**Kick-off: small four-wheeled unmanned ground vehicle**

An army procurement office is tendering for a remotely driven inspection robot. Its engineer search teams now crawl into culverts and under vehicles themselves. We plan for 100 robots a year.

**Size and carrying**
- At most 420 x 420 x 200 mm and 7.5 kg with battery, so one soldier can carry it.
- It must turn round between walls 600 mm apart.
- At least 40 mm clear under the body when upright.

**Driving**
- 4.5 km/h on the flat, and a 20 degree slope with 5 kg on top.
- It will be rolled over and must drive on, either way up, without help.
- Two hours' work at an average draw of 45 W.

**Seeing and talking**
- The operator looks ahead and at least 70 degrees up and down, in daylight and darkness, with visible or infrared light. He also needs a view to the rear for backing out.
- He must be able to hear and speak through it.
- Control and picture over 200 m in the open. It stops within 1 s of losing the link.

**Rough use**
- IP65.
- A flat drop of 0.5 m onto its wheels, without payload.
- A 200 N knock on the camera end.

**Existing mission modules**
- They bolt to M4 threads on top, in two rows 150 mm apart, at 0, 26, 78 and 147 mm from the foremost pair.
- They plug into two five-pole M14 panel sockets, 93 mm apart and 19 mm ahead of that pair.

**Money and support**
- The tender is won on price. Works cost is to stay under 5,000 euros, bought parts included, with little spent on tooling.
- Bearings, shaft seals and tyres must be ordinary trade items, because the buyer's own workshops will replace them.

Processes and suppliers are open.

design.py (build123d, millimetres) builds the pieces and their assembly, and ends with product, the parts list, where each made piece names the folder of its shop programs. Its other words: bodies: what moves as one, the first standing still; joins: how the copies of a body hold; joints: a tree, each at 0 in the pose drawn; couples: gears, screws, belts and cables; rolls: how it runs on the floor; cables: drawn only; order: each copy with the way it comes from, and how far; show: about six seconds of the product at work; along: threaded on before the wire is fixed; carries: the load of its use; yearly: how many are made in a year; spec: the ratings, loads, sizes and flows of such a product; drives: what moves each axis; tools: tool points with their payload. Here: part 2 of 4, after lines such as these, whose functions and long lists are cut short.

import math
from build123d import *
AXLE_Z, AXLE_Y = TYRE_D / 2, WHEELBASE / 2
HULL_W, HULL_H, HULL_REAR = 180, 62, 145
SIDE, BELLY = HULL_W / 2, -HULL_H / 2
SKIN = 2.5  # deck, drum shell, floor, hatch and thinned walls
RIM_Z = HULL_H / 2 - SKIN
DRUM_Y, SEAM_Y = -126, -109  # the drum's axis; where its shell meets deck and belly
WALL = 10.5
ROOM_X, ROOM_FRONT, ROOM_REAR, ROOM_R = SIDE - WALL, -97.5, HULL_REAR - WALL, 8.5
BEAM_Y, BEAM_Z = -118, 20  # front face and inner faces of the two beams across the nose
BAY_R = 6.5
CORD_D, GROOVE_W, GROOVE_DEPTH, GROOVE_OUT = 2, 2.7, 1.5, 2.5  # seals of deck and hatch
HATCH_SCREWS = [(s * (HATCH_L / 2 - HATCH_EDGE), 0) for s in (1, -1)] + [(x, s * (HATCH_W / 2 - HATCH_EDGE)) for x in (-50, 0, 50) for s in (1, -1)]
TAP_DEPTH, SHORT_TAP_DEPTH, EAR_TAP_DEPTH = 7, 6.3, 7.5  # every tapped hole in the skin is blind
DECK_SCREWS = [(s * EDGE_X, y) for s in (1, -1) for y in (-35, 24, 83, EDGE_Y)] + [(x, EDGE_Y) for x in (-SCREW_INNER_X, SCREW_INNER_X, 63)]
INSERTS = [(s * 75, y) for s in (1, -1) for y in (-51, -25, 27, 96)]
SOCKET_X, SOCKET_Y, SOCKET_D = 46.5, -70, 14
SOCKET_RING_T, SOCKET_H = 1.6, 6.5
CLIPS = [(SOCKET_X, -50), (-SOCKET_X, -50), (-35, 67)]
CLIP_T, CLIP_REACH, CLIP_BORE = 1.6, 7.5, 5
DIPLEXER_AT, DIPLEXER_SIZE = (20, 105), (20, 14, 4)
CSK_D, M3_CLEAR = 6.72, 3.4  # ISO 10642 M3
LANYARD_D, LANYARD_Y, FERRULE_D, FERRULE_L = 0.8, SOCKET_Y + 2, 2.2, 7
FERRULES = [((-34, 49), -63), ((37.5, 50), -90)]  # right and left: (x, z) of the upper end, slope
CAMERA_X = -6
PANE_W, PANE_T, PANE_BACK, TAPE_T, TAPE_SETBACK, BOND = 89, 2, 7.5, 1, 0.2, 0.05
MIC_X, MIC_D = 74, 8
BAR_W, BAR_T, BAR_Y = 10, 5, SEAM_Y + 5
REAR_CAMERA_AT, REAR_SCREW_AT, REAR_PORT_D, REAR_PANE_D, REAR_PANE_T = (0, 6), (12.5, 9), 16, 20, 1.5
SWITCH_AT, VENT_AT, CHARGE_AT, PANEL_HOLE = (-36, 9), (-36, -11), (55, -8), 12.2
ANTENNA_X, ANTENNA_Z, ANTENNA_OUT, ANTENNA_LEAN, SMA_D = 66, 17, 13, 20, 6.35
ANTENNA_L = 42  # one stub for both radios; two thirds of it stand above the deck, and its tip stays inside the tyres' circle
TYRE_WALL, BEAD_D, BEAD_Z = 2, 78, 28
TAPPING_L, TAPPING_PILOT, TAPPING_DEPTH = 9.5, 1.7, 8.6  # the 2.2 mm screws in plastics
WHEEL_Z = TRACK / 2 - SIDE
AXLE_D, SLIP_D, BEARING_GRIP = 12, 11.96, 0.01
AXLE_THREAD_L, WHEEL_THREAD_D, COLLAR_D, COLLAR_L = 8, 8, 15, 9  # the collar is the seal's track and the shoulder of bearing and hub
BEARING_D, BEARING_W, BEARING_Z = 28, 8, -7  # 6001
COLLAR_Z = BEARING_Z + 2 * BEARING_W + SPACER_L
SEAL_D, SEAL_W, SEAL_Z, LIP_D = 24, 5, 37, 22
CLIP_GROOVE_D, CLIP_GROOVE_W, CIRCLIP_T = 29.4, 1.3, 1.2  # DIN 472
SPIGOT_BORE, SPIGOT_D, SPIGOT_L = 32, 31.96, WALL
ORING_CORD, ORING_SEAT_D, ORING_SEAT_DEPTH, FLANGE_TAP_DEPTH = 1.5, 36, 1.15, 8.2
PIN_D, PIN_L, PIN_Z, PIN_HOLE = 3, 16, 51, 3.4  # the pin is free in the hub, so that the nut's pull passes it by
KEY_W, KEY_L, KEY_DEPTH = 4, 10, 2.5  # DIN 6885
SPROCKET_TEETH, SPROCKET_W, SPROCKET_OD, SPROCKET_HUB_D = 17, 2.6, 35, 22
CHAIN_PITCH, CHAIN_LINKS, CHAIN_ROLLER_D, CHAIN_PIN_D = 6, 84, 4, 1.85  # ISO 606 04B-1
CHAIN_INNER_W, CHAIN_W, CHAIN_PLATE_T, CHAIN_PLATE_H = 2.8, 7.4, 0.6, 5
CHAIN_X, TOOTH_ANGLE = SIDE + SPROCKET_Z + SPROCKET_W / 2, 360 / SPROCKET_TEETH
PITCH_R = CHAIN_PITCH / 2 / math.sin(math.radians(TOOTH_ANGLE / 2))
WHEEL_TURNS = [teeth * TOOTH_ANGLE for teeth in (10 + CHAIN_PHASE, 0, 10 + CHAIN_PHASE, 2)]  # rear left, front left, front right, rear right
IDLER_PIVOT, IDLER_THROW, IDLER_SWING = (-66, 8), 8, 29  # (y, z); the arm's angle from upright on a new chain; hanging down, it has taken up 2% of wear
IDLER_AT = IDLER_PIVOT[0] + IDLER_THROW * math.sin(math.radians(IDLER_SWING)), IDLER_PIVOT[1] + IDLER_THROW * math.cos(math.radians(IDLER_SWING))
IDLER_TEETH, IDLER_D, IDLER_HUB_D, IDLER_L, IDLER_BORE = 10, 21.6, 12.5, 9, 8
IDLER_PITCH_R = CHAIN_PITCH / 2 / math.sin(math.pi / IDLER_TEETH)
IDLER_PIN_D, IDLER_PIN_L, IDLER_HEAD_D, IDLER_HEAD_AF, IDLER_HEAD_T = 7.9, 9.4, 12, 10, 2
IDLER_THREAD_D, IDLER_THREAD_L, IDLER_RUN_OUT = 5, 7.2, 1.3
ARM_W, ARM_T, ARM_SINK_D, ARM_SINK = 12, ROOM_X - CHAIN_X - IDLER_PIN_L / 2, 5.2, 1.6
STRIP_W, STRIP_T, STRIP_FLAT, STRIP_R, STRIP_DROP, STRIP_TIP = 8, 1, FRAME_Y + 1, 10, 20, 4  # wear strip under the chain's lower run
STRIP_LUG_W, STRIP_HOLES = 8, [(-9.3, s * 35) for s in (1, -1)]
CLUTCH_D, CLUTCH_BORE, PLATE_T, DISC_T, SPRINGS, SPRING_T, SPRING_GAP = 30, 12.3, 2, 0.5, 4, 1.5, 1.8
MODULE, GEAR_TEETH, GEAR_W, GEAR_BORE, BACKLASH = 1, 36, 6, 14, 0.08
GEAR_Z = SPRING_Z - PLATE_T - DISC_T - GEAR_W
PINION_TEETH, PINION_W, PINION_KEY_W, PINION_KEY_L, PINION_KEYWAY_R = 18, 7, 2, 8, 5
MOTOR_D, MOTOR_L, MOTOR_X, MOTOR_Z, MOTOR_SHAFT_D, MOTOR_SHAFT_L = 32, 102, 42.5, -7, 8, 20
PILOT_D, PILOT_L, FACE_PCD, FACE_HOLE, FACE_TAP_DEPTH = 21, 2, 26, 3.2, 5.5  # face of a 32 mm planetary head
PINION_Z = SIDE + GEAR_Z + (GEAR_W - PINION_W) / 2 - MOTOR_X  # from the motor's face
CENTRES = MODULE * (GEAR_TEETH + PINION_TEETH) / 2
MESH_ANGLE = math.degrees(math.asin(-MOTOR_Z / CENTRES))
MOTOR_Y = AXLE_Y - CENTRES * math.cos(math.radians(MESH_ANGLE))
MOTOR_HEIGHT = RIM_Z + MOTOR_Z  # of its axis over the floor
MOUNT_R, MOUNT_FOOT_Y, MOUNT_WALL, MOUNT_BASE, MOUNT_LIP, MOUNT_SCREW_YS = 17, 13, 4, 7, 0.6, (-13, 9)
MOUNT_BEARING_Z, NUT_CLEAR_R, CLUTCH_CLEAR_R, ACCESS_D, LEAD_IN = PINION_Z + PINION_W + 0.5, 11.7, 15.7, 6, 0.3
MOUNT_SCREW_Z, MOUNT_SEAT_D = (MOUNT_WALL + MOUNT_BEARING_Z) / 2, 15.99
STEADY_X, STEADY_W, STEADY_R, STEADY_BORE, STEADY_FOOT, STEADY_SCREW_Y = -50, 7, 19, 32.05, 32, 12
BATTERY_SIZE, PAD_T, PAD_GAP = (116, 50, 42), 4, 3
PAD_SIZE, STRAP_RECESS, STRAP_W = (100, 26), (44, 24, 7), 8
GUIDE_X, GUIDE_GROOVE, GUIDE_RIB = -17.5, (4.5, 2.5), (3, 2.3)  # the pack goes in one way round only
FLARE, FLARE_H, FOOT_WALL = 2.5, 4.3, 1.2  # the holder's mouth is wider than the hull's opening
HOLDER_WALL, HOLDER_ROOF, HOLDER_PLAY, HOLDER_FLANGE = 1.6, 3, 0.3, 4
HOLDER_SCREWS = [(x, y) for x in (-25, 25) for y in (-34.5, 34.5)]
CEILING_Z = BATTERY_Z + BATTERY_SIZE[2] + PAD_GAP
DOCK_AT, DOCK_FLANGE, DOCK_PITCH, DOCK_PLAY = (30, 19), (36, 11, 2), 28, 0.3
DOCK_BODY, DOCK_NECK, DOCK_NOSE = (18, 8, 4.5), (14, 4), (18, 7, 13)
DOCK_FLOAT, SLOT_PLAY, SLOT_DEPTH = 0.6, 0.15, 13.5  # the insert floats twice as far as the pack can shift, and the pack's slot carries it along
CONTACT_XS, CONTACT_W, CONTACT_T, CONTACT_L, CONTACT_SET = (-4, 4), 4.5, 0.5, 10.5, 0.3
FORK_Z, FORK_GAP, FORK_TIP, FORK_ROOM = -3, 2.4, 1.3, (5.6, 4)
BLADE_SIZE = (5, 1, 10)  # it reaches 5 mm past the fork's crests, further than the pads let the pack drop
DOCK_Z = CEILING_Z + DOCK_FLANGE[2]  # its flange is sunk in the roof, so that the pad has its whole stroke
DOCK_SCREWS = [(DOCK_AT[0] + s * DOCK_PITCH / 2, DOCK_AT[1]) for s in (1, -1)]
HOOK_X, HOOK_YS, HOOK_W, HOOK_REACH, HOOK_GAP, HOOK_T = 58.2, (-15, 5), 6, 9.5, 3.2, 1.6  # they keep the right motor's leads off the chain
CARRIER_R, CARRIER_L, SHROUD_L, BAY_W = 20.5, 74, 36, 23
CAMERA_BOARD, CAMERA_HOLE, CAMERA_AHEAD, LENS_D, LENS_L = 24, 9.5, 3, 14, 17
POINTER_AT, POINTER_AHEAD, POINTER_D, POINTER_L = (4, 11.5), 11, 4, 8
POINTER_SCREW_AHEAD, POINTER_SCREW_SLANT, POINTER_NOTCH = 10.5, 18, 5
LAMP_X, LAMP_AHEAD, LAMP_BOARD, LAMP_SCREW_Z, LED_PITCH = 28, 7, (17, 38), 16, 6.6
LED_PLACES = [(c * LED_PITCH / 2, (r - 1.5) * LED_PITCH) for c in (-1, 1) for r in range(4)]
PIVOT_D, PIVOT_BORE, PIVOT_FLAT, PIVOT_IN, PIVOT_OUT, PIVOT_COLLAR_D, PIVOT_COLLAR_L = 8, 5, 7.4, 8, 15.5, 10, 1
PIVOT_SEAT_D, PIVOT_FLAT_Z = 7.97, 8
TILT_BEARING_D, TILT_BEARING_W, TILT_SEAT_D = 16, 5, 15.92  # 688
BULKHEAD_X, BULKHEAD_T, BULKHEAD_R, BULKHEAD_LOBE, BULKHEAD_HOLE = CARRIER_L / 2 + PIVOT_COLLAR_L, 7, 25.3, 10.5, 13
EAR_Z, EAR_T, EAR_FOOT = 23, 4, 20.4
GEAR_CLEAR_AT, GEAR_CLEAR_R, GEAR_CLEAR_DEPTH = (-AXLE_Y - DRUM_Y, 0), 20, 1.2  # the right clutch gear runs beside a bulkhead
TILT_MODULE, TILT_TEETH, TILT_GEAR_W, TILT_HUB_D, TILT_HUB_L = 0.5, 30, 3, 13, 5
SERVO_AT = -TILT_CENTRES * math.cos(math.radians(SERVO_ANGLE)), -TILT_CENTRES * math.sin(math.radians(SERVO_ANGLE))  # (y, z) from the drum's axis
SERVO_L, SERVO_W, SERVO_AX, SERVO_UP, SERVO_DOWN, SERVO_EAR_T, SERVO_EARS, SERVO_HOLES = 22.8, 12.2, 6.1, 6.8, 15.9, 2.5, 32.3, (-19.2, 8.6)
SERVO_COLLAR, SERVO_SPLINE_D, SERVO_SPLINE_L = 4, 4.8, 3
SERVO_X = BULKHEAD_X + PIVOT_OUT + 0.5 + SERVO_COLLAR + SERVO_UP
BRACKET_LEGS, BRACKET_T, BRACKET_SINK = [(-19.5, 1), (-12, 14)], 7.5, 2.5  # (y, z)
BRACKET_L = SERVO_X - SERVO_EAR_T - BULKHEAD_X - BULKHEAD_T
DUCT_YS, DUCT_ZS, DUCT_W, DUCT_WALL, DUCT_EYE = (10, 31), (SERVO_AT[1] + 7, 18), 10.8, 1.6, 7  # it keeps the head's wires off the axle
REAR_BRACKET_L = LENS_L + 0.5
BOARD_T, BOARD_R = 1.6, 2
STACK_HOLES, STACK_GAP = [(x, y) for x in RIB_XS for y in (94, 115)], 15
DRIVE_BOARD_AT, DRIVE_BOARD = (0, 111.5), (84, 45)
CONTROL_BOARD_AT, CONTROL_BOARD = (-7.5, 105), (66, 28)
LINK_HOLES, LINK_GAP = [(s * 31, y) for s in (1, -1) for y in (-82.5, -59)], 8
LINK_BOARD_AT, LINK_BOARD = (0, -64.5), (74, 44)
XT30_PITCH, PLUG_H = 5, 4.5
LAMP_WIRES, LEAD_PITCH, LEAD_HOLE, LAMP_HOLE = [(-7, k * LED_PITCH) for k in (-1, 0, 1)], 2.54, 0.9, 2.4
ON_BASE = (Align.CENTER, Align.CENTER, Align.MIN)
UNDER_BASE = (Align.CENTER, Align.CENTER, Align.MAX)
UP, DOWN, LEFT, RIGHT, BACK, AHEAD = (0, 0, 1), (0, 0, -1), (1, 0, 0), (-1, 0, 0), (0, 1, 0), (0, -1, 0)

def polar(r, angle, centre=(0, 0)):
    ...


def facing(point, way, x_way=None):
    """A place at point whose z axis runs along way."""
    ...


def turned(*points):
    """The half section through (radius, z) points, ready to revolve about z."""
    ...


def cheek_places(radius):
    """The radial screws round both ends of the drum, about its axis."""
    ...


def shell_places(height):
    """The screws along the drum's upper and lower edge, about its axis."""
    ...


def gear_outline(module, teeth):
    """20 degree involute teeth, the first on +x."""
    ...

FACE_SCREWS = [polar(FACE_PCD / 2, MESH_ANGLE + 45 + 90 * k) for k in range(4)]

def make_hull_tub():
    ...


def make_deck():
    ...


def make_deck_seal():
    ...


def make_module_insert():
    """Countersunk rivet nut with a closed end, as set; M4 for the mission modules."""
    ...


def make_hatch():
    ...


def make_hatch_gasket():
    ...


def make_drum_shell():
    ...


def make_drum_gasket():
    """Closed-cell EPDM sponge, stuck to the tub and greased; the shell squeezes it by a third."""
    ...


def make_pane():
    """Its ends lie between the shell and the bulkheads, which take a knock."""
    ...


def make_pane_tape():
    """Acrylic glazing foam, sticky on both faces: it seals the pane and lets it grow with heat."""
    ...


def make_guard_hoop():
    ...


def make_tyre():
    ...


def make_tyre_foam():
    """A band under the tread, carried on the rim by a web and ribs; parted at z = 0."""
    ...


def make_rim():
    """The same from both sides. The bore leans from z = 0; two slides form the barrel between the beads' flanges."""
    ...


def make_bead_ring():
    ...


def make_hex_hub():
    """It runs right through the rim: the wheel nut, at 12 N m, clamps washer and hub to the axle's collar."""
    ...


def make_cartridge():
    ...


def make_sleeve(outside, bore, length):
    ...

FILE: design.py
def make_circlip():
    outer, width, lug, gap = CLIP_GROOVE_D / 2, 2.9, 4.8, 5.4
    with BuildPart() as ring:
        with BuildSketch():
            Circle(outer)
            with Locations((0, -0.2 * width)):
                Circle(outer - 0.8 * width, mode=Mode.SUBTRACT)
            with Locations(*[(s * (gap / 2 + 2), lug / 2 + 0.9 - outer) for s in (1, -1)]):
                Circle(2)
                Circle(1, mode=Mode.SUBTRACT)
            Circle(outer, mode=Mode.INTERSECT)
            Rectangle(gap, 2 * outer, align=(Align.CENTER, Align.MAX), mode=Mode.SUBTRACT)
        extrude(amount=CIRCLIP_T)
    return ring.part


def make_shaft_seal():
    """The air side lies on z = 0."""
    r, h, w = COLLAR_D / 2, (SEAL_D - COLLAR_D) / 2, SEAL_W
    ring = [(0.93, 0), (1, 0.1), (1, 0.9), (0.93, 1), (0.76, 1), (0.72, 0.95), (0.72, 0.28)]
    lips = [(0.3, 0.28), (0.25, 0.42), (0.3, 0.56), (0.36, 0.8), (0.3, 0.95), (0.23, 0.95), (0, 0.72), (0.205, 0.28), (0.2, 0.18), (0, 0.1), (0, 0.04), (0.22, 0)]
    with BuildPart() as seal:
        revolve(turned(*[(r + a * h, b * w) for a, b in ring], *[(r + a * w, b * w) for a, b in lips]), Axis.Z)
    return seal.part


def make_o_ring():
    with BuildPart() as ring:
        Torus((SPIGOT_BORE + ORING_CORD) / 2, ORING_CORD / 2)
    return ring.part


def make_key():
    with BuildPart() as key:
        with BuildSketch():
            SlotOverall(KEY_L, KEY_W)
        extrude(amount=KEY_W)
    return key.part


def make_spring_pin():
    with BuildPart() as pin:
        Cylinder(PIN_D / 2, PIN_L)
        chamfer(pin.edges().filter_by(GeomType.CIRCLE), 0.3)
        Hole(PIN_D / 2 - 0.6)
        Box(PIN_D, 0.3, PIN_L, align=(Align.MIN, Align.CENTER, Align.CENTER), mode=Mode.SUBTRACT)
    return pin.part


def sprocket_outline(teeth, pitch_r, outside):
    """Teeth for the 04B-1 chain; a gap lies on -y."""
    seat = CHAIN_ROLLER_D / 2 + 0.08
    with BuildSketch() as gap:
        Circle(seat)
        foot = polar(seat, 112)
        top = polar(CHAIN_ROLLER_D - 1, 22, foot)
        Polygon((foot[0], -foot[1]), (top[0], -top[1]), top, foot, align=None)
    with BuildSketch() as outline:
        Circle(outside / 2)
        with PolarLocations(pitch_r, teeth, -90):
            add(gap.sketch, mode=Mode.SUBTRACT)
    return outline.sketch


def make_sprocket():
    """The keyway lies on +y."""
    with BuildPart() as sprocket:
        extrude(sprocket_outline(SPROCKET_TEETH, PITCH_R, SPROCKET_OD), amount=SPROCKET_W)
        Cylinder(SPROCKET_HUB_D / 2, KEY_L, align=ON_BASE)
        with Locations((0, 0, KEY_L)):
            CounterSinkHole(AXLE_D / 2, AXLE_D / 2 + 0.5, counter_sink_angle=90)
        Box(KEY_W, AXLE_D / 2 + 1.8, KEY_L, align=(Align.CENTER, Align.MIN, Align.MIN), mode=Mode.SUBTRACT)
    return sprocket.part


def chain_dips():
    """The angles at which the upper run falls to the idler from the rear and from the front sprocket."""
    y, z = IDLER_AT
    return [math.degrees(math.asin((PITCH_R + IDLER_PITCH_R) / math.hypot(span, z)) - math.atan2(z, span)) for span in (AXLE_Y - y, AXLE_Y + y)]


def chain_course():
    """The line of the chain's pins, as (edge, pitches on it): back along the lower run, and forward under the idler."""
    front, rear, (behind, before) = (-AXLE_Y, 0), (AXLE_Y, 0), chain_dips()

    def run(start, end):
        line = Edge.make_line(start, end)
        return line, line.length / CHAIN_PITCH

    def wrap(centre, r, teeth, start, end):
        return Edge.make_three_point_arc(*[polar(r, angle, centre) for angle in (start, (start + end) / 2, end)]), abs(end - start) * teeth / 360

    return [
        run(polar(PITCH_R, -90, front), polar(PITCH_R, -90, rear)),
        wrap(rear, PITCH_R, SPROCKET_TEETH, -90, 90 + behind),
        run(polar(PITCH_R, 90 + behind, rear), polar(IDLER_PITCH_R, behind - 90, IDLER_AT)),
        wrap(IDLER_AT, IDLER_PITCH_R, IDLER_TEETH, behind - 90, -90 - before),
        run(polar(IDLER_PITCH_R, -90 - before, IDLER_AT), polar(PITCH_R, 90 - before, front)),
        wrap(front, PITCH_R, SPROCKET_TEETH, 90 - before, 270),
    ]


def make_chain():
    """Drawn on its sprockets. It is laid round them open and closed by a riveted link."""
    course, pins, passed = chain_course(), [], 0
    for run, pitches in course:
        pins += [run @ ((k - passed) / pitches) for k in range(CHAIN_LINKS) if passed <= k < passed + pitches]
        passed += pitches
    links = [Location((a + b) / 2, math.degrees(math.atan2(b.Y - a.Y, b.X - a.X))) for a, b in zip(pins, pins[1:] + pins[:1])]
    with BuildPart() as chain:
        for k, inside in enumerate((CHAIN_INNER_W / 2, CHAIN_INNER_W / 2 + CHAIN_PLATE_T + 0.1)):  # inner and outer plates
            with BuildSketch(Plane.XY.offset(inside), Plane.XY.offset(-inside - CHAIN_PLATE_T)):
                with Locations(*links[k::2]):
                    SlotCenterToCenter(CHAIN_PITCH, CHAIN_PLATE_H)
            extrude(amount=CHAIN_PLATE_T)
        with Locations(*pins):
            Cylinder(CHAIN_PIN_D / 2, CHAIN_W)
            Cylinder(CHAIN_ROLLER_D / 2, CHAIN_INNER_W)
    return chain.part


def make_wear_strip():
    """It lies on the hatch's frame and keeps a slack chain off the metal; its ends are turned down to lead the links on."""
    centre, end = (STRIP_FLAT, -STRIP_R), 90 - STRIP_DROP
    with BuildPart() as strip:
        with BuildSketch(Plane.YZ):
            with BuildLine():
                tips = []
                for r in (STRIP_R, STRIP_R + STRIP_T):
                    Line((0, r - STRIP_R), polar(r, 90, centre))
                    CenterArc(centre, r, end, STRIP_DROP)
                    tips.append(PolarLine(polar(r, end, centre), STRIP_TIP, -STRIP_DROP) @ 1)
                Line(*tips)
                mirror(about=Plane.YZ)
            make_face()
        extrude(amount=STRIP_W / 2, both=True)
        with BuildSketch():
            for x, y in STRIP_HOLES:
                SlotCenterPoint(((x - 1) / 2, y), (x, y), STRIP_LUG_W)
            with Locations(*STRIP_HOLES):
                Circle(M3_CLEAR / 2, mode=Mode.SUBTRACT)
        extrude(amount=STRIP_T)
    return strip.part


def make_idler_arm():
    """Its screw clamps it to the wall at z = 0; turned down by a spanner, it presses the idler into the chain's upper run."""
    with BuildPart() as arm:
        with BuildSketch():
            SlotCenterPoint((IDLER_THROW / 2, 0), (IDLER_THROW, 0), ARM_W)
        extrude(amount=-ARM_T)
        Hole(IDLER_THREAD_D / 2)
        with Locations(facing((IDLER_THROW, 0, -ARM_T), DOWN)):
            CounterBoreHole(IDLER_THREAD_D / 2, ARM_SINK_D / 2, ARM_SINK)
    return arm.part


def idler_pin_profile():
    """(radius, z) from the threaded end: M5, journal, head."""
    stud, r, head = IDLER_THREAD_D / 2, IDLER_PIN_D / 2, IDLER_HEAD_D / 2
    return [(stud - 0.6, IDLER_THREAD_L), (stud, IDLER_THREAD_L - 0.6), (stud, 0), (r - 0.3, 0), (r, -0.3), (r, -IDLER_PIN_L), (head, -IDLER_PIN_L)]


def make_idler_pin():
    """Its shoulder is screwed tight on the arm at z = 0."""
    end = -IDLER_PIN_L - IDLER_HEAD_T
    with BuildPart() as pin:
        revolve(turned((0, IDLER_THREAD_L), *idler_pin_profile(), (IDLER_HEAD_D / 2, end), (0, end)), Axis.Z)
        Box(IDLER_D, IDLER_HEAD_AF, -2 * end, mode=Mode.INTERSECT)  # spanner flats
    return pin.part


def make_idler_roller():
    """Toothed, so that it bears on the chain's rollers and guides it sideways."""
    with BuildPart() as roller:
        extrude(sprocket_outline(IDLER_TEETH, IDLER_PITCH_R, IDLER_D), amount=SPROCKET_W / 2, both=True)
        Cylinder(IDLER_HUB_D / 2, IDLER_L)
        Hole(IDLER_BORE / 2)
    return roller.part


def make_clutch_plate():
    with BuildPart() as plate:
        with BuildSketch():
            Circle(CLUTCH_D / 2)
            Circle(CLUTCH_BORE / 2, mode=Mode.SUBTRACT)
            with Locations((0, AXLE_D / 2 - KEY_DEPTH + 0.3)):
                Rectangle(KEY_W - 0.25, KEY_W, align=(Align.CENTER, Align.MIN))  # tab in the keyway
        extrude(amount=PLATE_T)
    return plate.part


def make_friction_disc():
    return make_sleeve(CLUTCH_D, CLUTCH_BORE, DISC_T)


def make_disc_spring():
    """Free it stands 2.05 high. Four in series, set half way, press with 1850 N; the greased bronze discs then slip at 5 N m."""
    cone, land = SPRING_GAP - SPRING_T, 1.2
    with BuildPart() as spring:
        revolve(turned((12.5 - land, 0), (12.5, 0), (12.5, SPRING_T), (6.1 + land, SPRING_GAP), (6.1, SPRING_GAP), (6.1, cone)), Axis.Z)
    return spring.part


def make_axle_nut():
    with BuildPart() as nut:
        revolve(turned((6, 0), (11, 0), (11, 3), (9, 4), (6, 4)), Axis.Z)
        with PolarLocations(11, 4):
            Box(4, 3, 10, mode=Mode.SUBTRACT)
    return nut.part


def make_clutch_gear():
    with BuildPart() as gear:
        extrude(gear_outline(MODULE, GEAR_TEETH), amount=GEAR_W)
        Hole(GEAR_BORE / 2)
    return gear.part


def make_pinion():
    with BuildPart() as pinion:
        extrude(gear_outline(MODULE, PINION_TEETH), amount=PINION_W)
        Hole(MOTOR_SHAFT_D / 2)
        Box(PINION_KEYWAY_R, PINION_KEY_W, PINION_W, align=(Align.MIN, Align.CENTER, Align.MIN), mode=Mode.SUBTRACT)
    return pinion.part


def make_drive_motor():
    """Planetary head, motor and encoder behind the front face at z = 0."""
    r, head, encoder = MOTOR_D / 2, 36, 9
    with BuildPart() as motor:
        joint = [(r, 0.4 - head), (r - 0.4, -head), (r, -0.4 - head)]
        rear = [(r, encoder - MOTOR_L), (r - 2, encoder - MOTOR_L), (r - 2, 1 - MOTOR_L), (r - 3, -MOTOR_L), (0, -MOTOR_L)]
        pilot = [(MOTOR_SHAFT_D / 2 + 0.05, PILOT_L), (PILOT_D / 2 - 0.5, PILOT_L), (PILOT_D / 2 - 0.02, PILOT_L - 0.5), (PILOT_D / 2 - 0.02, 0)]
        revolve(turned((0, -8), (MOTOR_SHAFT_D / 2 + 0.05, -8), *pilot, (r - 0.5, 0), (r, -0.5), *joint, *rear), Axis.Z)
        with Locations(*FACE_SCREWS):
            Hole(1.5, FACE_TAP_DEPTH)
    return motor.part


def make_motor_shaft():
    """With the key that it is sold with."""
    with BuildPart() as shaft:
        with Locations((0, 0, -8)):
            Cylinder(MOTOR_SHAFT_D / 2 - 0.01, MOTOR_SHAFT_L + 8, align=ON_BASE)
        chamfer(shaft.edges().sort_by(Axis.Z)[-1], 0.4)
        with BuildSketch(Plane.YZ):
            with Locations((0, PINION_Z + PINION_W - PINION_KEY_L / 2)):
                SlotOverall(PINION_KEY_L, PINION_KEY_W, rotation=90)
        extrude(amount=PINION_KEYWAY_R - 0.2)
    return shaft.part


MOUNT_L, MOUNT_AXLE = MOUNT_BEARING_Z + TILT_BEARING_W + MOUNT_LIP, polar(CENTRES, MESH_ANGLE)


def make_motor_mount():
    """A fork round the pinion. The motor's face lies on z = 0; the far cheek holds a 688 bearing for the shaft's end."""
    with BuildPart() as mount:
        with BuildSketch() as outline:
            Circle(MOUNT_R)
            with Locations((-MOUNT_R, 0)):
                Rectangle(MOUNT_R + MOUNT_FOOT_Y, MOTOR_HEIGHT, align=(Align.MIN, Align.MAX))
            fillet([v for v in outline.vertices() if abs(v.X - MOUNT_FOOT_Y) < 0.01 and v.Y > 1 - MOTOR_HEIGHT], 4.5)
        extrude(amount=MOUNT_L)
        for r, z in ((NUT_CLEAR_R, 0), (CLUTCH_CLEAR_R, MOUNT_WALL)):  # room for the clutch
            with Locations((*MOUNT_AXLE, z)):
                Cylinder(r, MOUNT_L, align=ON_BASE, mode=Mode.SUBTRACT)
        with Locations((0, MOUNT_BASE - MOTOR_HEIGHT, MOUNT_WALL)):
            Box(3 * MOUNT_R, 3 * MOUNT_R, MOUNT_BEARING_Z - MOUNT_WALL, align=(Align.CENTER, Align.MIN, Align.MIN), mode=Mode.SUBTRACT)
        for d, depth in ((PILOT_D, MOUNT_WALL), (MOUNT_SEAT_D, MOUNT_L - MOUNT_LIP), (BULKHEAD_HOLE, MOUNT_L)):
            Cylinder(d / 2, depth, align=ON_BASE, mode=Mode.SUBTRACT)
        for d, z in ((PILOT_D, 0), (MOUNT_SEAT_D, MOUNT_BEARING_Z)):  # lead-ins
            with Locations((0, 0, z)):
                Cone(d / 2 + LEAD_IN, d / 2, LEAD_IN, align=ON_BASE, mode=Mode.SUBTRACT)
        with Locations(*[(x, y, MOUNT_L) for x, y in FACE_SCREWS]):
            CounterBoreHole(FACE_HOLE / 2, ACCESS_D / 2, MOUNT_L - MOUNT_WALL)
        with Locations(*[facing((y, -MOTOR_HEIGHT, MOUNT_SCREW_Z), AHEAD) for y in MOUNT_SCREW_YS]):
            Hole(1.5, MOUNT_BASE)
    return mount.part


def make_motor_steady():
    """It carries the motor's can without squeezing it, and leads its heat to the floor."""
    with BuildPart() as steady:
        with BuildSketch() as outline:
            Circle(STEADY_R)
            Rectangle(STEADY_FOOT, MOTOR_HEIGHT, align=(Align.CENTER, Align.MAX))
            fillet([v for v in outline.vertices() if abs(abs(v.X) - STEADY_FOOT / 2) < 0.01 and v.Y > 1 - MOTOR_HEIGHT], 4.5)
        extrude(amount=STEADY_W)
        with Locations((0, 0, STEADY_W)):
            CounterSinkHole(STEADY_BORE / 2, STEADY_BORE / 2 + LEAD_IN, counter_sink_angle=90)
        with Locations(*[facing((s * STEADY_SCREW_Y, -MOTOR_HEIGHT, STEADY_W / 2), AHEAD) for s in (1, -1)]):
            Hole(1.5, TAP_DEPTH)
    return steady.part


# ======================================== Battery ========================================


def make_battery():
    """Its two blades stand in a slot on top; it is charged in place, and the strap in the middle of its base pulls it out for renewal."""
    with BuildPart() as pack:
        Box(*BATTERY_SIZE, align=ON_BASE)
        fillet(pack.edges().filter_by(Axis.Z), 6)
        with Locations((*DOCK_AT, BATTERY_SIZE[2])):
            Box(DOCK_NOSE[0] + 2 * SLOT_PLAY, DOCK_NOSE[1] + 2 * SLOT_PLAY, SLOT_DEPTH, align=UNDER_BASE, mode=Mode.SUBTRACT)
        with Locations((GUIDE_X, BATTERY_SIZE[1] / 2)):
            Box(*GUIDE_GROOVE, BATTERY_SIZE[2], align=(Align.CENTER, Align.MAX, Align.MIN), mode=Mode.SUBTRACT)
        Box(*STRAP_RECESS, align=ON_BASE, mode=Mode.SUBTRACT)
        Box(STRAP_W, STRAP_RECESS[1], 0.8, align=ON_BASE)
    return pack.part


def make_battery_blade():
    with BuildPart() as blade:
        Box(*BLADE_SIZE, align=ON_BASE)
        chamfer(blade.edges().filter_by(Axis.X).group_by(Axis.Z)[-1], 0.35)
    return blade.part


def make_battery_dock():
    """The flange, which bears up against the holder's roof at z = 0; the insert floats in its window."""
    with BuildPart() as dock:
        Box(*DOCK_FLANGE, align=UNDER_BASE)
        Box(*[size + 2 * DOCK_FLOAT for size in DOCK_NECK], DOCK_FLANGE[2], align=UNDER_BASE, mode=Mode.SUBTRACT)
        with Locations(*[facing((x, y, -DOCK_FLANGE[2]), DOWN) for x, y in about(DOCK_AT, DOCK_SCREWS)]):
            CounterSinkHole(M3_CLEAR / 2, CSK_D / 2, counter_sink_angle=90)
    return dock.part


def make_dock_insert():
    """Its nose follows the pack's slot and shields the forks; its leads leave above the flange."""
    with BuildPart() as insert:
        with Locations((0, 0, -DOCK_FLANGE[2])):
            Box(*DOCK_NOSE, align=UNDER_BASE)
            chamfer(insert.faces().sort_by(Axis.Z)[0].edges(), 1.2)
        Box(*DOCK_NECK, DOCK_FLANGE[2], align=UNDER_BASE)
        Box(*DOCK_BODY, align=ON_BASE)
        with Locations(*[(x, 0, FORK_Z + CONTACT_T) for x in CONTACT_XS]):
            Box(*FORK_ROOM, DOCK_NOSE[2], align=UNDER_BASE, mode=Mode.SUBTRACT)
    return insert.part


def make_dock_contact():
    """A fork, drawn free. A blade spreads each leaf by 0.3 mm, which gives 4 N at 225 MPa; either way the pack shifts, both leaves go on pressing."""
    inside = [(FORK_GAP / 2, 0), (BLADE_SIZE[1] / 2 - CONTACT_SET, -CONTACT_L), (FORK_GAP / 2 - CONTACT_SET, -CONTACT_L - FORK_TIP)]
    leaf = [*inside, *[(y + CONTACT_T, z) for y, z in inside[::-1]], (FORK_GAP / 2 + CONTACT_T, CONTACT_T)]
    with BuildPart() as contact:
        with BuildSketch(Plane.YZ):
            with BuildLine():
                Polyline(*leaf, *[(-y, z) for y, z in leaf[::-1]], close=True)
            make_face()
        extrude(amount=CONTACT_W / 2, both=True)
    return contact.part


def make_battery_pad():
    with BuildPart() as pad:
        with BuildSketch():
            RectangleRounded(*PAD_SIZE, 5)
        extrude(amount=PAD_T)
    return pad.part


def make_battery_holder():
    """A cage over the hatch; it stands on the floor's frame at z = 0."""
    length, width = (size + 2 * HOLDER_PLAY for size in BATTERY_SIZE[:2])
    height = CEILING_Z + BEAM_Z
    top = height + HOLDER_ROOF
    with BuildPart() as holder:
        with BuildSketch():
            RectangleRounded(length + 2 * HOLDER_WALL, width + 2 * HOLDER_WALL, BAY_R + HOLDER_WALL)
        extrude(amount=top)
        with BuildSketch():
            RectangleRounded(2 * HOLDER_SCREWS[-1][0] + 12, 2 * HOLDER_SCREWS[-1][1] + 8, 3)
        extrude(amount=HOLDER_FLANGE)
        with BuildSketch():
            RectangleRounded(length + 2 * (FLARE + FOOT_WALL), width + 2 * (FLARE + FOOT_WALL), BAY_R + FLARE + FOOT_WALL)
        extrude(amount=HOLDER_FLANGE)
        with BuildSketch():
            RectangleRounded(length, width, BAY_R)
        extrude(amount=height, mode=Mode.SUBTRACT)
        for z, out in ((0, FLARE), (FLARE_H, 0)):  # flared mouth
            with BuildSketch(Plane.XY.offset(z)):
                RectangleRounded(length + 2 * out, width + 2 * out, BAY_R + out)
        loft(mode=Mode.SUBTRACT)
        with BuildSketch(Plane.XZ.offset(-width / 2)):  # rib for the pack's groove
            with Locations((GUIDE_X, (FLARE_H + top) / 2)):
                SlotOverall(top - FLARE_H, GUIDE_RIB[0], rotation=90)
        extrude(amount=GUIDE_RIB[1])
        with BuildSketch(Plane.XZ):  # windows, for air
            with Locations((0, height / 2 + 3)):
                with GridLocations(35, 0, 3, 1):
                    RectangleRounded(27, 28, 4)
        extrude(amount=width, both=True, mode=Mode.SUBTRACT)
        with Locations((*DOCK_AT, height)):  # seat of the dock
            Box(DOCK_FLANGE[0] + 4, DOCK_FLANGE[1] + 4, DOCK_FLANGE[2] + HOLDER_ROOF, align=ON_BASE)
            Box(DOCK_FLANGE[0] + 2 * DOCK_PLAY, DOCK_FLANGE[1] + 2 * DOCK_PLAY, DOCK_FLANGE[2], align=ON_BASE, mode=Mode.SUBTRACT)
            Box(*[size + 2 * (DOCK_PLAY + DOCK_FLOAT) for size in DOCK_BODY[:2]], HULL_H, align=ON_BASE, mode=Mode.SUBTRACT)
        with Locations((DOCK_AT[0], DOCK_AT[1] + DOCK_FLANGE[1] / 2, top)):  # way of its leads
            Box(2 * XT30_PITCH, DOCK_FLANGE[1] / 2, HOLDER_ROOF, align=ON_BASE, mode=Mode.SUBTRACT)
        for y in HOOK_YS:  # cable hooks, with a lip at the open end
            with BuildSketch(Plane.XZ.offset(-y)):
                with Locations((HOOK_X + HOOK_T, top)):
                    Rectangle(HOOK_REACH + 2 * HOOK_T, HOOK_GAP + HOOK_T, align=(Align.MAX, Align.MIN))
                with Locations((HOOK_X, top)):
                    Rectangle(HOOK_REACH, HOOK_GAP, align=(Align.MAX, Align.MIN), mode=Mode.SUBTRACT)
                    Rectangle(2 * HOOK_REACH, HOOK_GAP - 1.4, align=(Align.MAX, Align.MIN), mode=Mode.SUBTRACT)
            extrude(amount=HOOK_W / 2, both=True)
        with Locations(*HOLDER_SCREWS, *DOCK_SCREWS):
            Hole(M3_CLEAR / 2)
    return holder.part


# ======================================== Camera head ========================================


POINTER_SCREW = Location((POINTER_AT[0], -POINTER_SCREW_AHEAD, POINTER_AT[1]), (0, 90 - POINTER_SCREW_SLANT, 0)) * Pos(0, 0, POINTER_D / 2 + TAPPING_L)


def make_carrier():
    """A shroud round the camera, two baffles, and two wings for the lamp boards."""
    end = CARRIER_L / 2
    with BuildPart() as carrier:
        Cylinder(CARRIER_R, SHROUD_L, rotation=(0, 90, 0))
        with Locations((0, -POINTER_AHEAD - 3, 0)):  # bay between the baffles
            Box(BAY_W, CARRIER_R, 2 * CARRIER_R, align=(Align.CENTER, Align.MAX, Align.CENTER), mode=Mode.SUBTRACT)
        with Locations((0, -CAMERA_AHEAD, 0)):  # the camera's pocket, open to the rear
            Box(SHROUD_L - 6, 2 * CARRIER_R, CAMERA_BOARD + 6, align=(Align.CENTER, Align.MIN, Align.CENTER), mode=Mode.SUBTRACT)
        with Locations((0, LAMP_AHEAD + 1, 0)):
            Box(SHROUD_L, CARRIER_R, 2 * CARRIER_R, align=(Align.CENTER, Align.MIN, Align.CENTER), mode=Mode.SUBTRACT)
        for s in (1, -1):
            with Locations(*[(s * (end + SHROUD_L / 2 - 2) / 2, -LAMP_AHEAD, z) for z in (LAMP_SCREW_Z, -LAMP_SCREW_Z)]):
                Box(end - SHROUD_L / 2 + 2, TAPPING_DEPTH + 1.4, 5, align=(Align.CENTER, Align.MIN, Align.CENTER))  # rails
            with Locations((s * (end - 1.5), -2.5, 0)):
                Box(3, 5, 2 * LAMP_SCREW_Z)
            with Locations(facing((s * end, 0, 0), (-s, 0, 0), BACK)):
                Cylinder(PIVOT_D / 2 + 1.8, PIVOT_IN, align=ON_BASE)
            with BuildSketch(facing((s * end, 0, 0), (-s, 0, 0), BACK)):  # D-shaped seat of the pivot
                Circle(PIVOT_D / 2 + BOND)
                with Locations((PIVOT_FLAT - PIVOT_D / 2 + BOND, 0)):
                    Rectangle(2, PIVOT_D, align=(Align.MIN, Align.CENTER), mode=Mode.SUBTRACT)
            extrude(amount=PIVOT_IN, mode=Mode.SUBTRACT)
        with Locations((0, 2, 0)):  # the wires' way through the baffles
            Cylinder(4.5, SHROUD_L, rotation=(0, 90, 0), mode=Mode.SUBTRACT)
        with Locations(facing((0, -CAMERA_AHEAD, 0), BACK, LEFT)):
            Box(LENS_D + 1.6, LENS_D + 1.6, 6.5, align=UNDER_BASE, mode=Mode.SUBTRACT)
            Hole(LENS_D / 2 + 0.3, CARRIER_R)
            with Locations(*[(s * CAMERA_HOLE, s * CAMERA_HOLE) for s in (1, -1)]):
                Hole(TAPPING_PILOT / 2, TAPPING_DEPTH)
        with Locations(facing((POINTER_AT[0], -CAMERA_AHEAD, POINTER_AT[1]), BACK)):
            CounterBoreHole(1.6, POINTER_D / 2 + BOND, POINTER_AHEAD - CAMERA_AHEAD + 1, CARRIER_R)
        with Locations(POINTER_SCREW):  # it locks the pointer, from a notch in the left baffle
            Hole(TAPPING_PILOT / 2, TAPPING_L + 0.5)
            with Locations((POINTER_NOTCH / 2, POINTER_NOTCH / 2)):
                Box(2 * POINTER_NOTCH, 2 * POINTER_NOTCH, POINTER_NOTCH + 1, align=(Align.MAX, Align.MAX, Align.MIN), mode=Mode.SUBTRACT)
        with Locations(*[facing((s * LAMP_X, -LAMP_AHEAD, z), AHEAD) for s in (1, -1) for z in (LAMP_SCREW_Z, -LAMP_SCREW_Z)]):
            Hole(TAPPING_PILOT / 2, TAPPING_DEPTH)
    return carrier.part


def pivot_profile():
    r, seat, collar = PIVOT_D / 2, PIVOT_SEAT_D / 2, PIVOT_COLLAR_D / 2
    return [
        (r - 0.3, -PIVOT_COLLAR_L - PIVOT_IN), (r, 0.3 - PIVOT_COLLAR_L - PIVOT_IN), (r, -PIVOT_COLLAR_L), (collar, -PIVOT_COLLAR_L), (collar, 0),
        (seat, 0), (seat, PIVOT_OUT - 0.3), (seat - 0.3, PIVOT_OUT),
    ]


def make_pivot():
    """Hollow, for the carrier's wires; its collar bears on the bearing at z = 0."""
    with BuildPart() as pivot:
        revolve(turned((PIVOT_BORE / 2, -PIVOT_COLLAR_L - PIVOT_IN), *pivot_profile(), (PIVOT_BORE / 2, PIVOT_OUT)), Axis.Z)
        for z, align in ((-PIVOT_COLLAR_L, Align.MAX), (PIVOT_FLAT_Z, Align.MIN)):  # flats for carrier and gear
            with Locations((PIVOT_FLAT - PIVOT_D / 2, 0, z)):
                Box(2, PIVOT_D, PIVOT_OUT, align=(Align.MIN, Align.CENTER, align), mode=Mode.SUBTRACT)
    return pivot.part


def make_bulkhead():
    """Its x runs rearward; the bearing enters at z = 0."""
    foot = BEAM_Y - DRUM_Y
    with BuildPart() as bulkhead:
        with BuildSketch() as outline:
            Circle(BULKHEAD_R)
            with Locations((foot, 0)):
                Rectangle(2 * HULL_H, 2 * EAR_FOOT, align=(Align.MAX, Align.CENTER), mode=Mode.INTERSECT)
                Rectangle(EAR_T, 2 * BULKHEAD_R, align=(Align.MAX, Align.CENTER))
            Circle(BULKHEAD_LOBE)
            fillet([v for v in outline.vertices() if abs(v.X - foot) < 0.01 and abs(v.Y) < BULKHEAD_LOBE], 3.5)
        extrude(amount=BULKHEAD_T)
        with Locations(facing((0, 0, 0), DOWN)):
            CounterBoreHole(BULKHEAD_HOLE / 2, TILT_SEAT_D / 2, TILT_BEARING_W)
        with Locations((*GEAR_CLEAR_AT, BULKHEAD_T)):
            Cylinder(GEAR_CLEAR_R, GEAR_CLEAR_DEPTH, align=UNDER_BASE, mode=Mode.SUBTRACT)
        with Locations(*BRACKET_LEGS):
            Hole(1.25)
        with Locations(*[facing((foot, y, BULKHEAD_T / 2), LEFT) for y in (EAR_Z, -EAR_Z)]):
            Hole(1.35, EAR_T)
    return bulkhead.part

def make_tilt_gear():
    with BuildPart() as gear:
        extrude(gear_outline(TILT_MODULE, TILT_TEETH), amount=TILT_GEAR_W)
        Cylinder(TILT_HUB_D / 2, TILT_HUB_L, align=UNDER_BASE)
        Hole(PIVOT_D / 2)
        with Locations(facing((*polar(TILT_HUB_D / 2, 0), -TILT_HUB_L / 2), LEFT)):
            Hole(1.25, TILT_HUB_D / 2)
    return gear.part


def make_servo():
    """Its ears' underside lies on z = 0, its output on the z axis."""
    mid = SERVO_AX - SERVO_L / 2
    with BuildPart() as case:
        with Locations((mid, 0, -SERVO_DOWN)):
            Box(SERVO_L, SERVO_W, SERVO_UP + SERVO_DOWN, align=ON_BASE)
        fillet(case.edges().filter_by(Axis.Z), 0.6)
        with BuildSketch():
            with Locations((mid, 0)):
                RectangleRounded(SERVO_EARS, SERVO_W, 1)
            with Locations(*[(x, 0) for x in SERVO_HOLES]):
                Circle(1.15, mode=Mode.SUBTRACT)
        extrude(amount=SERVO_EAR_T)
        with Locations((0, 0, SERVO_UP)):
            Cylinder(5.8, SERVO_COLLAR, align=ON_BASE)
            with Locations((-6.6, 0)):
                Cylinder(2.8, SERVO_COLLAR, align=ON_BASE)
        with Locations((0, 0, SERVO_UP + SERVO_COLLAR)):
            Hole(SERVO_SPLINE_D / 2 + 0.05, 3)
    return case.part


def make_servo_output():
    """The splined output with its pinion and that pinion's screw."""
    top = SERVO_UP + SERVO_COLLAR
    with BuildPart() as output:
        extrude(Pos(0, 0, top + 0.5) * gear_outline(TILT_MODULE, TILT_TEETH), amount=TILT_GEAR_W)
        with Locations((0, 0, top - 3)):
            Cylinder(SERVO_SPLINE_D / 2, 3 + SERVO_SPLINE_L, align=ON_BASE)
        with Locations((0, 0, top + 0.5 + TILT_GEAR_W)):
            Cylinder(2, 1.3, align=ON_BASE)
    return output.part


def make_servo_bracket():
    """In the bulkhead's x and y; its legs stand on z = 0, and their wide holes let the gears' mesh be set."""
    x, y = SERVO_AT
    mid = x + SERVO_L / 2 - SERVO_AX
    with BuildPart() as bracket:
        with BuildSketch(Plane.XY.offset(BRACKET_L)):
            with BuildLine():
                Polyline((x - 11, y - 4), (x + 21.6, y - 4), (x + 21.6, y + 8.6), (-6, y + 8.6), (-8.5, 14), (-14, 16), (-22.5, 2), close=True)
            make_face()
            with Locations((mid, y - 2)):
                Rectangle(SERVO_L + 0.4, SERVO_W + 4.4, mode=Mode.SUBTRACT)
        extrude(amount=-BRACKET_T)
        with Locations(*BRACKET_LEGS):
            Cylinder(4, BRACKET_L, align=ON_BASE)
        (front, rear), (low, high) = DUCT_YS, DUCT_ZS
        with Locations((rear, low, BRACKET_L - BRACKET_T)):  # duct: a floor, a wall toward the axle, and an eye at its end
            corner = (Align.MAX, Align.MIN, Align.MIN)
            Box(rear - front, DUCT_WALL, DUCT_W, align=corner)
            with Locations((0, 0, DUCT_W - DUCT_WALL)):
                Box(rear - front, high - low, DUCT_WALL, align=corner)
            Box(DUCT_EYE, high - low, DUCT_W, align=corner)
            with Locations((0, DUCT_WALL, DUCT_WALL)):
                Box(DUCT_EYE, high - low - 2 * DUCT_WALL, DUCT_W - 2 * DUCT_WALL, align=corner, mode=Mode.SUBTRACT)
        with Locations(*[(u, v, BRACKET_L) for u, v in BRACKET_LEGS]):
            CounterBoreHole(1.55, 2.6, BRACKET_SINK)
        with Locations(*[(x - u, y) for u in SERVO_HOLES]):
            Hole(TAPPING_PILOT / 2)
    return bracket.part


def make_camera():
    """Board camera with an M12 x 0.5 lens; the board's front lies on z = 0."""
    with BuildPart() as camera:
        Box(CAMERA_BOARD, CAMERA_BOARD, BOARD_T, align=UNDER_BASE)
        Box(LENS_D, LENS_D, BOARD_T + 1.4, align=UNDER_BASE)
        Box(LENS_D + 1, LENS_D + 1, 6, align=ON_BASE)
        revolve(turned((0, 6), (6, 6), (6, 10), (LENS_D / 2, 10), (LENS_D / 2, LENS_L), (6, LENS_L), (4, LENS_L - 2), (0, LENS_L - 2)), Axis.Z)
        with Locations(*[(s * CAMERA_HOLE, s * CAMERA_HOLE) for s in (1, -1)]):
            Hole(1.2)
    return camera.part


def make_camera_lens():
    with BuildPart() as lens:
        with BuildSketch(Plane.XZ):
            with BuildLine():
                RadiusArc((0, LENS_L - 0.5), (3.9, LENS_L - 2), 6)
                Polyline((3.9, LENS_L - 2), (0, LENS_L - 2), (0, LENS_L - 0.5))
            make_face()
        revolve(axis=Axis.Z)
    return lens.part


def make_rear_bracket():
    """The camera lies on z = 0, the rear wall on the far face."""
    with BuildPart() as bracket:
        with BuildSketch():
            RectangleRounded(2 * REAR_SCREW_AT[0] + 6, CAMERA_BOARD + 2, 3)
        extrude(amount=REAR_BRACKET_L)
        Box(LENS_D + 1.6, LENS_D + 1.6, 6.5, align=ON_BASE, mode=Mode.SUBTRACT)
        Hole(LENS_D / 2 + 0.3)
        with Locations(*[(s * x, s * y) for x, y in ((CAMERA_HOLE, CAMERA_HOLE), (REAR_SCREW_AT[0], -REAR_SCREW_AT[1])) for s in (1, -1)]):
            Hole(TAPPING_PILOT / 2)
    return bracket.part


def make_led(d, height, lead):
    with BuildPart() as led:
        Cylinder(d / 2 + 0.4, 1, align=ON_BASE)
        Cylinder(d / 2, height - d / 2, align=ON_BASE)
        with Locations((0, 0, height - d / 2)):
            Sphere(d / 2)
        with Locations((0, LEAD_PITCH / 2), (0, -LEAD_PITCH / 2)):
            Box(0.5, 0.5, lead, align=UNDER_BASE)
    return led.part


def make_pointer():
    """Laser module; its shoulder lies on z = 0, its collimator beyond."""
    with BuildPart() as pointer:
        Cylinder(POINTER_D / 2, POINTER_L, align=UNDER_BASE)
        Cylinder(1.5, 4, align=ON_BASE)
        fillet(pointer.edges().sort_by(Axis.Z)[-1], 0.8)
    return pointer.part


def make_microphone():
    """Electret capsule in a sealed sleeve, behind its membrane."""
    with BuildPart() as microphone:
        Cylinder(MIC_D / 2 - 0.02, 6, align=UNDER_BASE)
        Hole(MIC_D / 2 - 0.6, 0.3)
    return microphone.part


# ======================================== Boards and fittings ========================================


def make_board(size, holes, hole_d=3.2):
    with BuildPart() as board:
        with BuildSketch():
            RectangleRounded(*size, BOARD_R)
            with Locations(*holes):
                Circle(hole_d / 2, mode=Mode.SUBTRACT)
        extrude(amount=BOARD_T)
    return board.part


def about(at, points):
    return [(x - at[0], y - at[1]) for x, y in points]


def make_drive_board():
    return make_board(DRIVE_BOARD, about(DRIVE_BOARD_AT, STACK_HOLES))


def make_control_board():
    return make_board(CONTROL_BOARD, about(CONTROL_BOARD_AT, STACK_HOLES))


def make_link_board():
    return make_board(LINK_BOARD, about(LINK_BOARD_AT, LINK_HOLES))


def make_lamp_board():
    with BuildPart() as board:
        add(make_board(LAMP_BOARD, [(0, LAMP_SCREW_Z), (0, -LAMP_SCREW_Z)], LAMP_HOLE))
        with Locations(*[(x, y + s * LEAD_PITCH / 2) for x, y in LED_PLACES for s in (1, -1)], *LAMP_WIRES):
            Hole(LEAD_HOLE / 2)
    return board.part


def make_radio(size, holes):
    """A module in an aluminium case that hangs under z = 0."""
    with BuildPart() as radio:
        with BuildSketch():
            RectangleRounded(*size[:2], 3)
        extrude(amount=-size[2])
        with Locations(*holes):
            Hole(1.5, 6)
    return radio.part


def make_diplexer():
    """A filter in a tinned case that hangs under z = 0; it joins both radios to the antenna."""
    with BuildPart() as diplexer:
        Box(*DIPLEXER_SIZE, align=UNDER_BASE)
        fillet(diplexer.edges().filter_by(Axis.Z), 1)
    return diplexer.part


def make_socket():
    """Sealed push-pull socket, M14 x 1; z = 0 is the deck's face."""
    r = SOCKET_D / 2
    with BuildPart() as socket:
        revolve(turned((0, -11), (5.5, -11), (5.5, -8), (r, -8), (r, SOCKET_RING_T), (8.3, SOCKET_RING_T), (8.3, SOCKET_H - 1.5), (6.8, SOCKET_H), (4.5, SOCKET_H), (4.5, 0), (0, 0)), Axis.Z)
        with Locations((0, 0, SOCKET_RING_T + 0.8)):  # spanner flats
            with PolarLocations(7.9, 4, 28):
                Box(2, 6, 5, align=(Align.MIN, Align.CENTER, Align.MIN), mode=Mode.SUBTRACT)
    return socket.part


def make_socket_ring():
    with BuildPart() as ring:
        Cylinder(9.6, SOCKET_RING_T, align=ON_BASE)
        fillet(ring.edges().sort_by(Axis.Z)[-1], 1)
        Hole(SOCKET_D / 2 + 0.05)
    return ring.part


def make_socket_cap(d, height, knob_d, knob_h):
    """A plug, a ribbed grip, and a knob for the lanyard."""
    rib = height / 3
    ribs = [(d / 2 - inset, rib * (k + part)) for k in range(3) for inset, part in ((0.6, 0), (0, 0.3), (0, 0.7))]
    top = height + knob_h
    knob = [(knob_d / 2, height), (knob_d / 2, top - 0.5), (knob_d / 2 - 0.5, top), (0, top)]
    with BuildPart() as cap:
        revolve(turned((0, -5), (4.5, -5), (4.5, 0), *ribs, (d / 2 - 0.6, height), *knob), Axis.Z)
    return cap.part


def make_cable_clip():
    r = CLIP_BORE / 2 + 1
    with BuildPart() as clip:
        with BuildSketch(Plane.XZ):
            with Locations((-4, 0)):
                Rectangle(CLIP_REACH + 4, CLIP_T, align=(Align.MIN, Align.MAX))
            with Locations((CLIP_REACH, -r - 0.05)):
                Circle(r)
                Circle(CLIP_BORE / 2, mode=Mode.SUBTRACT)
        extrude(amount=4, both=True)
        Hole(1.6)
    return clip.part


def make_main_switch():
    with BuildPart() as switch:
        revolve(turned((0, -18), (5, -18), (5, -12), (6, -12), (6, 0), (7, 0), (7, 0.9), (6.4, 1.5), (4.6, 1.5), (4.6, 1), (4.5, 1), (4.5, 1.8), (0, 1.8)), Axis.Z)
        with Locations((2.5, 0, -18), (-2.5, 0, -18)):
            Box(0.5, 2.2, 5, align=UNDER_BASE)
    return switch.part


def make_vent():
    with BuildPart() as vent:
        with BuildSketch():
            RegularPolygon(8, 6, major_radius=False)
        extrude(amount=2.5)
        Cylinder(7.5, 6, align=ON_BASE)
        fillet(vent.edges().sort_by(Axis.Z)[-1], 1.5)
        Cylinder(6, 7, align=UNDER_BASE)
        with Locations((0, 0, 3)):  # the bore ends under the membrane and its cap
            Cylinder(3.5, 10, align=UNDER_BASE, mode=Mode.SUBTRACT)
    return vent.part


def make_speaker():
    """Its rim's front lies on z = 0."""
    with BuildPart() as speaker:
        revolve(turned((0, -5), (6.75, -5), (6.75, -3.1), (11, -3.1), (11.7, -1.1), (14, -1.1), (14, 0), (12, 0), (12, -0.6), (5, -1.8), (0, -0.8)), Axis.Z)
    return speaker.part


def make_antenna_jack():
    """SMA bulkhead jack, 1/4-36; z = 0 is the wall's outer face."""
    with BuildPart() as jack:
        with BuildSketch():
            RegularPolygon(4.5, 6, major_radius=False)
        extrude(amount=2)
        Cylinder(SMA_D / 2, 8, align=ON_BASE)
        Cylinder(SMA_D / 2, WALL + 3, align=UNDER_BASE)
    return jack.part


def make_antenna():
    """Elbowed stub on an SMA plug; the stub runs along x."""
    with BuildPart() as antenna:
        with Locations((0, 0, 3.5)):
            Cylinder(4.5, 5, align=ON_BASE)
            Cylinder(3.5, ANTENNA_OUT - 3.5, align=ON_BASE)
        with Locations(facing((-5, 0, ANTENNA_OUT), LEFT)):
            Cylinder(4, ANTENNA_L + 5, align=ON_BASE)
        fillet(antenna.edges().filter_by(GeomType.CIRCLE).sort_by(Axis.X)[-1], 3.5)
        with Locations((0, 0, 8)):
            Hole(SMA_D / 2, 8)
    return antenna.part


# ======================================== Fasteners ========================================


def hex_socket(z, across, depth):
    with BuildPart() as socket:
        with BuildSketch(Plane.XY.offset(z)):
            RegularPolygon(across / 2, 6, major_radius=False)
        extrude(amount=-depth)
    return socket.part


def shank(d, length):
    return [(0, -length), (0.38 * d, -length), (d / 2, 0.12 * d - length)]


def make_countersunk_screw(length):
    with BuildPart() as screw:
        revolve(turned(*shank(3, length), (1.5, 1.5 - CSK_D / 2), (CSK_D / 2, 0), (0, 0)), Axis.Z)
        add(hex_socket(0, 2, 1.3), mode=Mode.SUBTRACT)
    return screw.part


def make_cap_screw(d, length):
    head, key = {2.5: (4.5, 2), 3: (5.5, 2.5), 4: (7, 3), 5: (8.5, 4)}[d]
    with BuildPart() as screw:
        revolve(turned(*shank(d, length), (d / 2, 0), (head / 2, 0), (head / 2, 0.9 * d), (head / 2 - 0.1 * d, d), (0, d)), Axis.Z)
        add(hex_socket(d, key, 0.55 * d), mode=Mode.SUBTRACT)
    return screw.part


def make_set_screw(d, length):
    with BuildPart() as screw:
        revolve(turned(*shank(d, length), (d / 2, 0), (0, 0)), Axis.Z)
        add(hex_socket(0, d / 2, d / 2), mode=Mode.SUBTRACT)
    return screw.part


def make_tapping_screw(length):
    with BuildPart() as screw:
        revolve(turned((0, -length), (0.2, -length), (1.1, 1.76 - length), (1.1, 0), (2.1, 0), (2.1, 1.06), (1.4, 1.83), (0, 1.83)), Axis.Z)
        with Locations((0, 0, 1.83)):
            Box(2.2, 0.5, 2, mode=Mode.SUBTRACT)
            Box(0.5, 2.2, 2, mode=Mode.SUBTRACT)
    return screw.part


def make_nut(d, across, height):
    with BuildPart() as nut:
        with BuildSketch():
            RegularPolygon(across / 2, 6, major_radius=False)
        extrude(amount=height)
        Hole(d / 2)
    return nut.part


def make_wheel_nut():
    with BuildPart() as nut:
        add(make_nut(WHEEL_THREAD_D, 13, 6.8))
        with Locations((0, 0, 6.8)):
            Cone(6.1, 5.2, 2.4, align=ON_BASE)
        Hole(WHEEL_THREAD_D / 2)
    return nut.part


def make_stack_standoff():
    with BuildPart() as standoff:
        with BuildSketch():
            RegularPolygon(2.75, 6, major_radius=False)
        extrude(amount=STACK_GAP)
        Cylinder(1.5, 6, align=UNDER_BASE)
        with Locations((0, 0, STACK_GAP)):
            Hole(1.5, 6)
    return standoff.part


# ======================================== Places ========================================

HULL = Pos(0, 0, AXLE_Z)
DECK, UNDER_DECK = HULL * Pos(0, 0, HULL_H / 2), HULL * Pos(0, 0, RIM_Z)
FLIP = Rot(180, 0, 0)
DRUM = HULL * Pos(0, DRUM_Y, 0)
HEAD = DRUM * Pos(CAMERA_X, 0, 0)
SIDES = [HULL, HULL * Rot(0, 0, 180)]  # left, right
STATIONS = [side * facing((SIDE, y, 0), LEFT, BACK) for side in SIDES for y in (AXLE_Y, -AXLE_Y)]
AXLES = [station * Rot(0, 0, turn) for station, turn in zip(STATIONS, WHEEL_TURNS)]
DRIVEN, IDLE = AXLES[::2], AXLES[1::2]
BEARING_ZS = (BEARING_Z, COLLAR_Z - BEARING_W)
WHEELS = [axle * Pos(0, 0, WHEEL_Z) for axle in AXLES]
TYRES = [Location(wheel.position, (0, 90, 0)) for wheel in WHEELS]
BEAD_RINGS = [wheel * turn * Pos(0, 0, BEAD_Z) for wheel in WHEELS for turn in (Pos(), FLIP)]
GEARS = [station * Location((0, 0, GEAR_Z), 180 + MESH_ANGLE) for station in STATIONS[::2]]
MOTORS = [side * facing((MOTOR_X, MOTOR_Y, MOTOR_Z), LEFT, BACK) for side in SIDES]
SHAFTS = [motor * Rot(0, 0, MESH_ANGLE + 180 / PINION_TEETH) for motor in MOTORS]
PINIONS = [shaft * Pos(0, 0, PINION_Z) for shaft in SHAFTS]
IDLER_ARMS = [side * facing((ROOM_X, *IDLER_PIVOT), LEFT, BACK) * Rot(0, 0, 90 - IDLER_SWING) for side in SIDES]
IDLER_TURN = chain_dips()[0] + sum(pitches for _, pitches in chain_course()[:3]) % 1 * 360 / IDLER_TEETH
IDLERS = [side * facing((CHAIN_X, *IDLER_AT), LEFT, BACK) * Rot(0, 0, IDLER_TURN) for side in SIDES]
DOCK = HULL * Pos(*DOCK_AT, DOCK_Z)
PIVOTS = [HEAD * facing((s * BULKHEAD_X, 0, 0), (s, 0, 0), BACK) for s in (1, -1)]
TILT_GEAR = PIVOTS[0] * Pos(0, 0, PIVOT_OUT - TILT_GEAR_W)
BRACKET = PIVOTS[0] * Pos(0, 0, BULKHEAD_T)
SERVO = HEAD * facing((SERVO_X, *SERVO_AT), RIGHT, AHEAD)
SERVO_TURN = -2 * math.degrees(math.atan2(SERVO_AT[1], SERVO_AT[0])) - 180 / TILT_TEETH
LAMPS = [HEAD * facing((s * LAMP_X, -LAMP_AHEAD, 0), AHEAD, (s, 0, 0)) for s in (1, -1)]
CAMERAS = [HEAD * facing((0, -CAMERA_AHEAD, 0), AHEAD, UP), HULL * facing((REAR_CAMERA_AT[0], HULL_REAR - SKIN - REAR_BRACKET_L, REAR_CAMERA_AT[1]), BACK, LEFT)]
SOCKETS = [DECK * Pos(s * SOCKET_X, SOCKET_Y, 0) for s in (-1, 1)]
FERRULE_PLACES = [HULL * facing((x, LANYARD_Y, z), Vector(LEFT).rotate(Axis.Y, -slope)) for (x, z), slope in FERRULES]
CLIP_PLACES = [UNDER_DECK * Location((x, y, 0), turn) for (x, y), turn in zip(CLIPS, (0, 180, 0))]
BARS = [HULL * Pos(0, BAR_Y, 0) * turn * Pos(0, 0, HULL_H / 2) for turn in (Pos(), FLIP)]
HATCH = HULL * Pos(0, 0, BELLY + SKIN) * FLIP


def rear_wall(at, inside=0, x_way=LEFT):
    """A place on the rear wall that faces out, or in if it lies that far inside."""
    return HULL * facing((at[0], HULL_REAR - inside, at[1]), AHEAD if inside else BACK, x_way)


ANTENNA = rear_wall((ANTENNA_X, ANTENNA_Z), 0, Vector(UP).rotate(Axis.Y, ANTENNA_LEAN))
CHARGE_SOCKET = rear_wall(CHARGE_AT, 0, UP)

if __name__ == "__main__":
    sunk = {length: make_countersunk_screw(length) for length in (6, 8, 10, 12)}
    cap = {size: make_cap_screw(*size) for size in ((2.5, 10), (2.5, 20), (3, 5), (3, 8), (4, 10), (5, 12))}
    tyre, foam, rim, bead_ring, hub, cartridge = make_tyre(), make_tyre_foam(), make_rim(), make_bead_ring(), make_hex_hub(), make_cartridge()
    chain, sprocket, gear, pinion, mount = make_chain(), make_sprocket(), make_clutch_gear(), make_pinion(), make_motor_mount()
    led, hoop, tapping = make_led(5, 8.6, 2.6), make_guard_hoop(), make_tapping_screw(TAPPING_L)
    assembly = Compound(children=[
        HULL * make_hull_tub(),  # Hull tub
        UNDER_DECK * make_deck(),  # Deck
        UNDER_DECK * Pos(0, (ROOM_FRONT + ROOM_REAR) / 2, CORD_D / 2 - GROOVE_DEPTH) * make_deck_seal(),  # Deck seal
        *[DECK * Pos(x, y) * sunk[8] for x, y in DECK_SCREWS],  # Deck screw
        *[DECK * Pos(x, y) * make_module_insert() for x, y in INSERTS],  # Module insert
        HATCH * make_hatch(),  # Hatch
        HATCH * Pos(0, 0, CORD_D / 2 - GROOVE_DEPTH) * make_hatch_gasket(),  # Hatch gasket
        *[HATCH * Pos(x, y, SKIN) * sunk[8] for x, y in HATCH_SCREWS],  # Hatch screw
        DRUM * make_drum_shell(),  # Drum shell
        DRUM * make_drum_gasket(),  # Drum gasket
        HEAD * make_pane(),  # Pane
        HEAD * make_pane_tape(),  # Pane tape
        *[DRUM * place * sunk[8] for place in cheek_places(HULL_H / 2) + shell_places(HULL_H / 2)],  # Shell screw
        DRUM * facing((MIC_X, BELLY, 0), AHEAD) * make_microphone(),  # Microphone
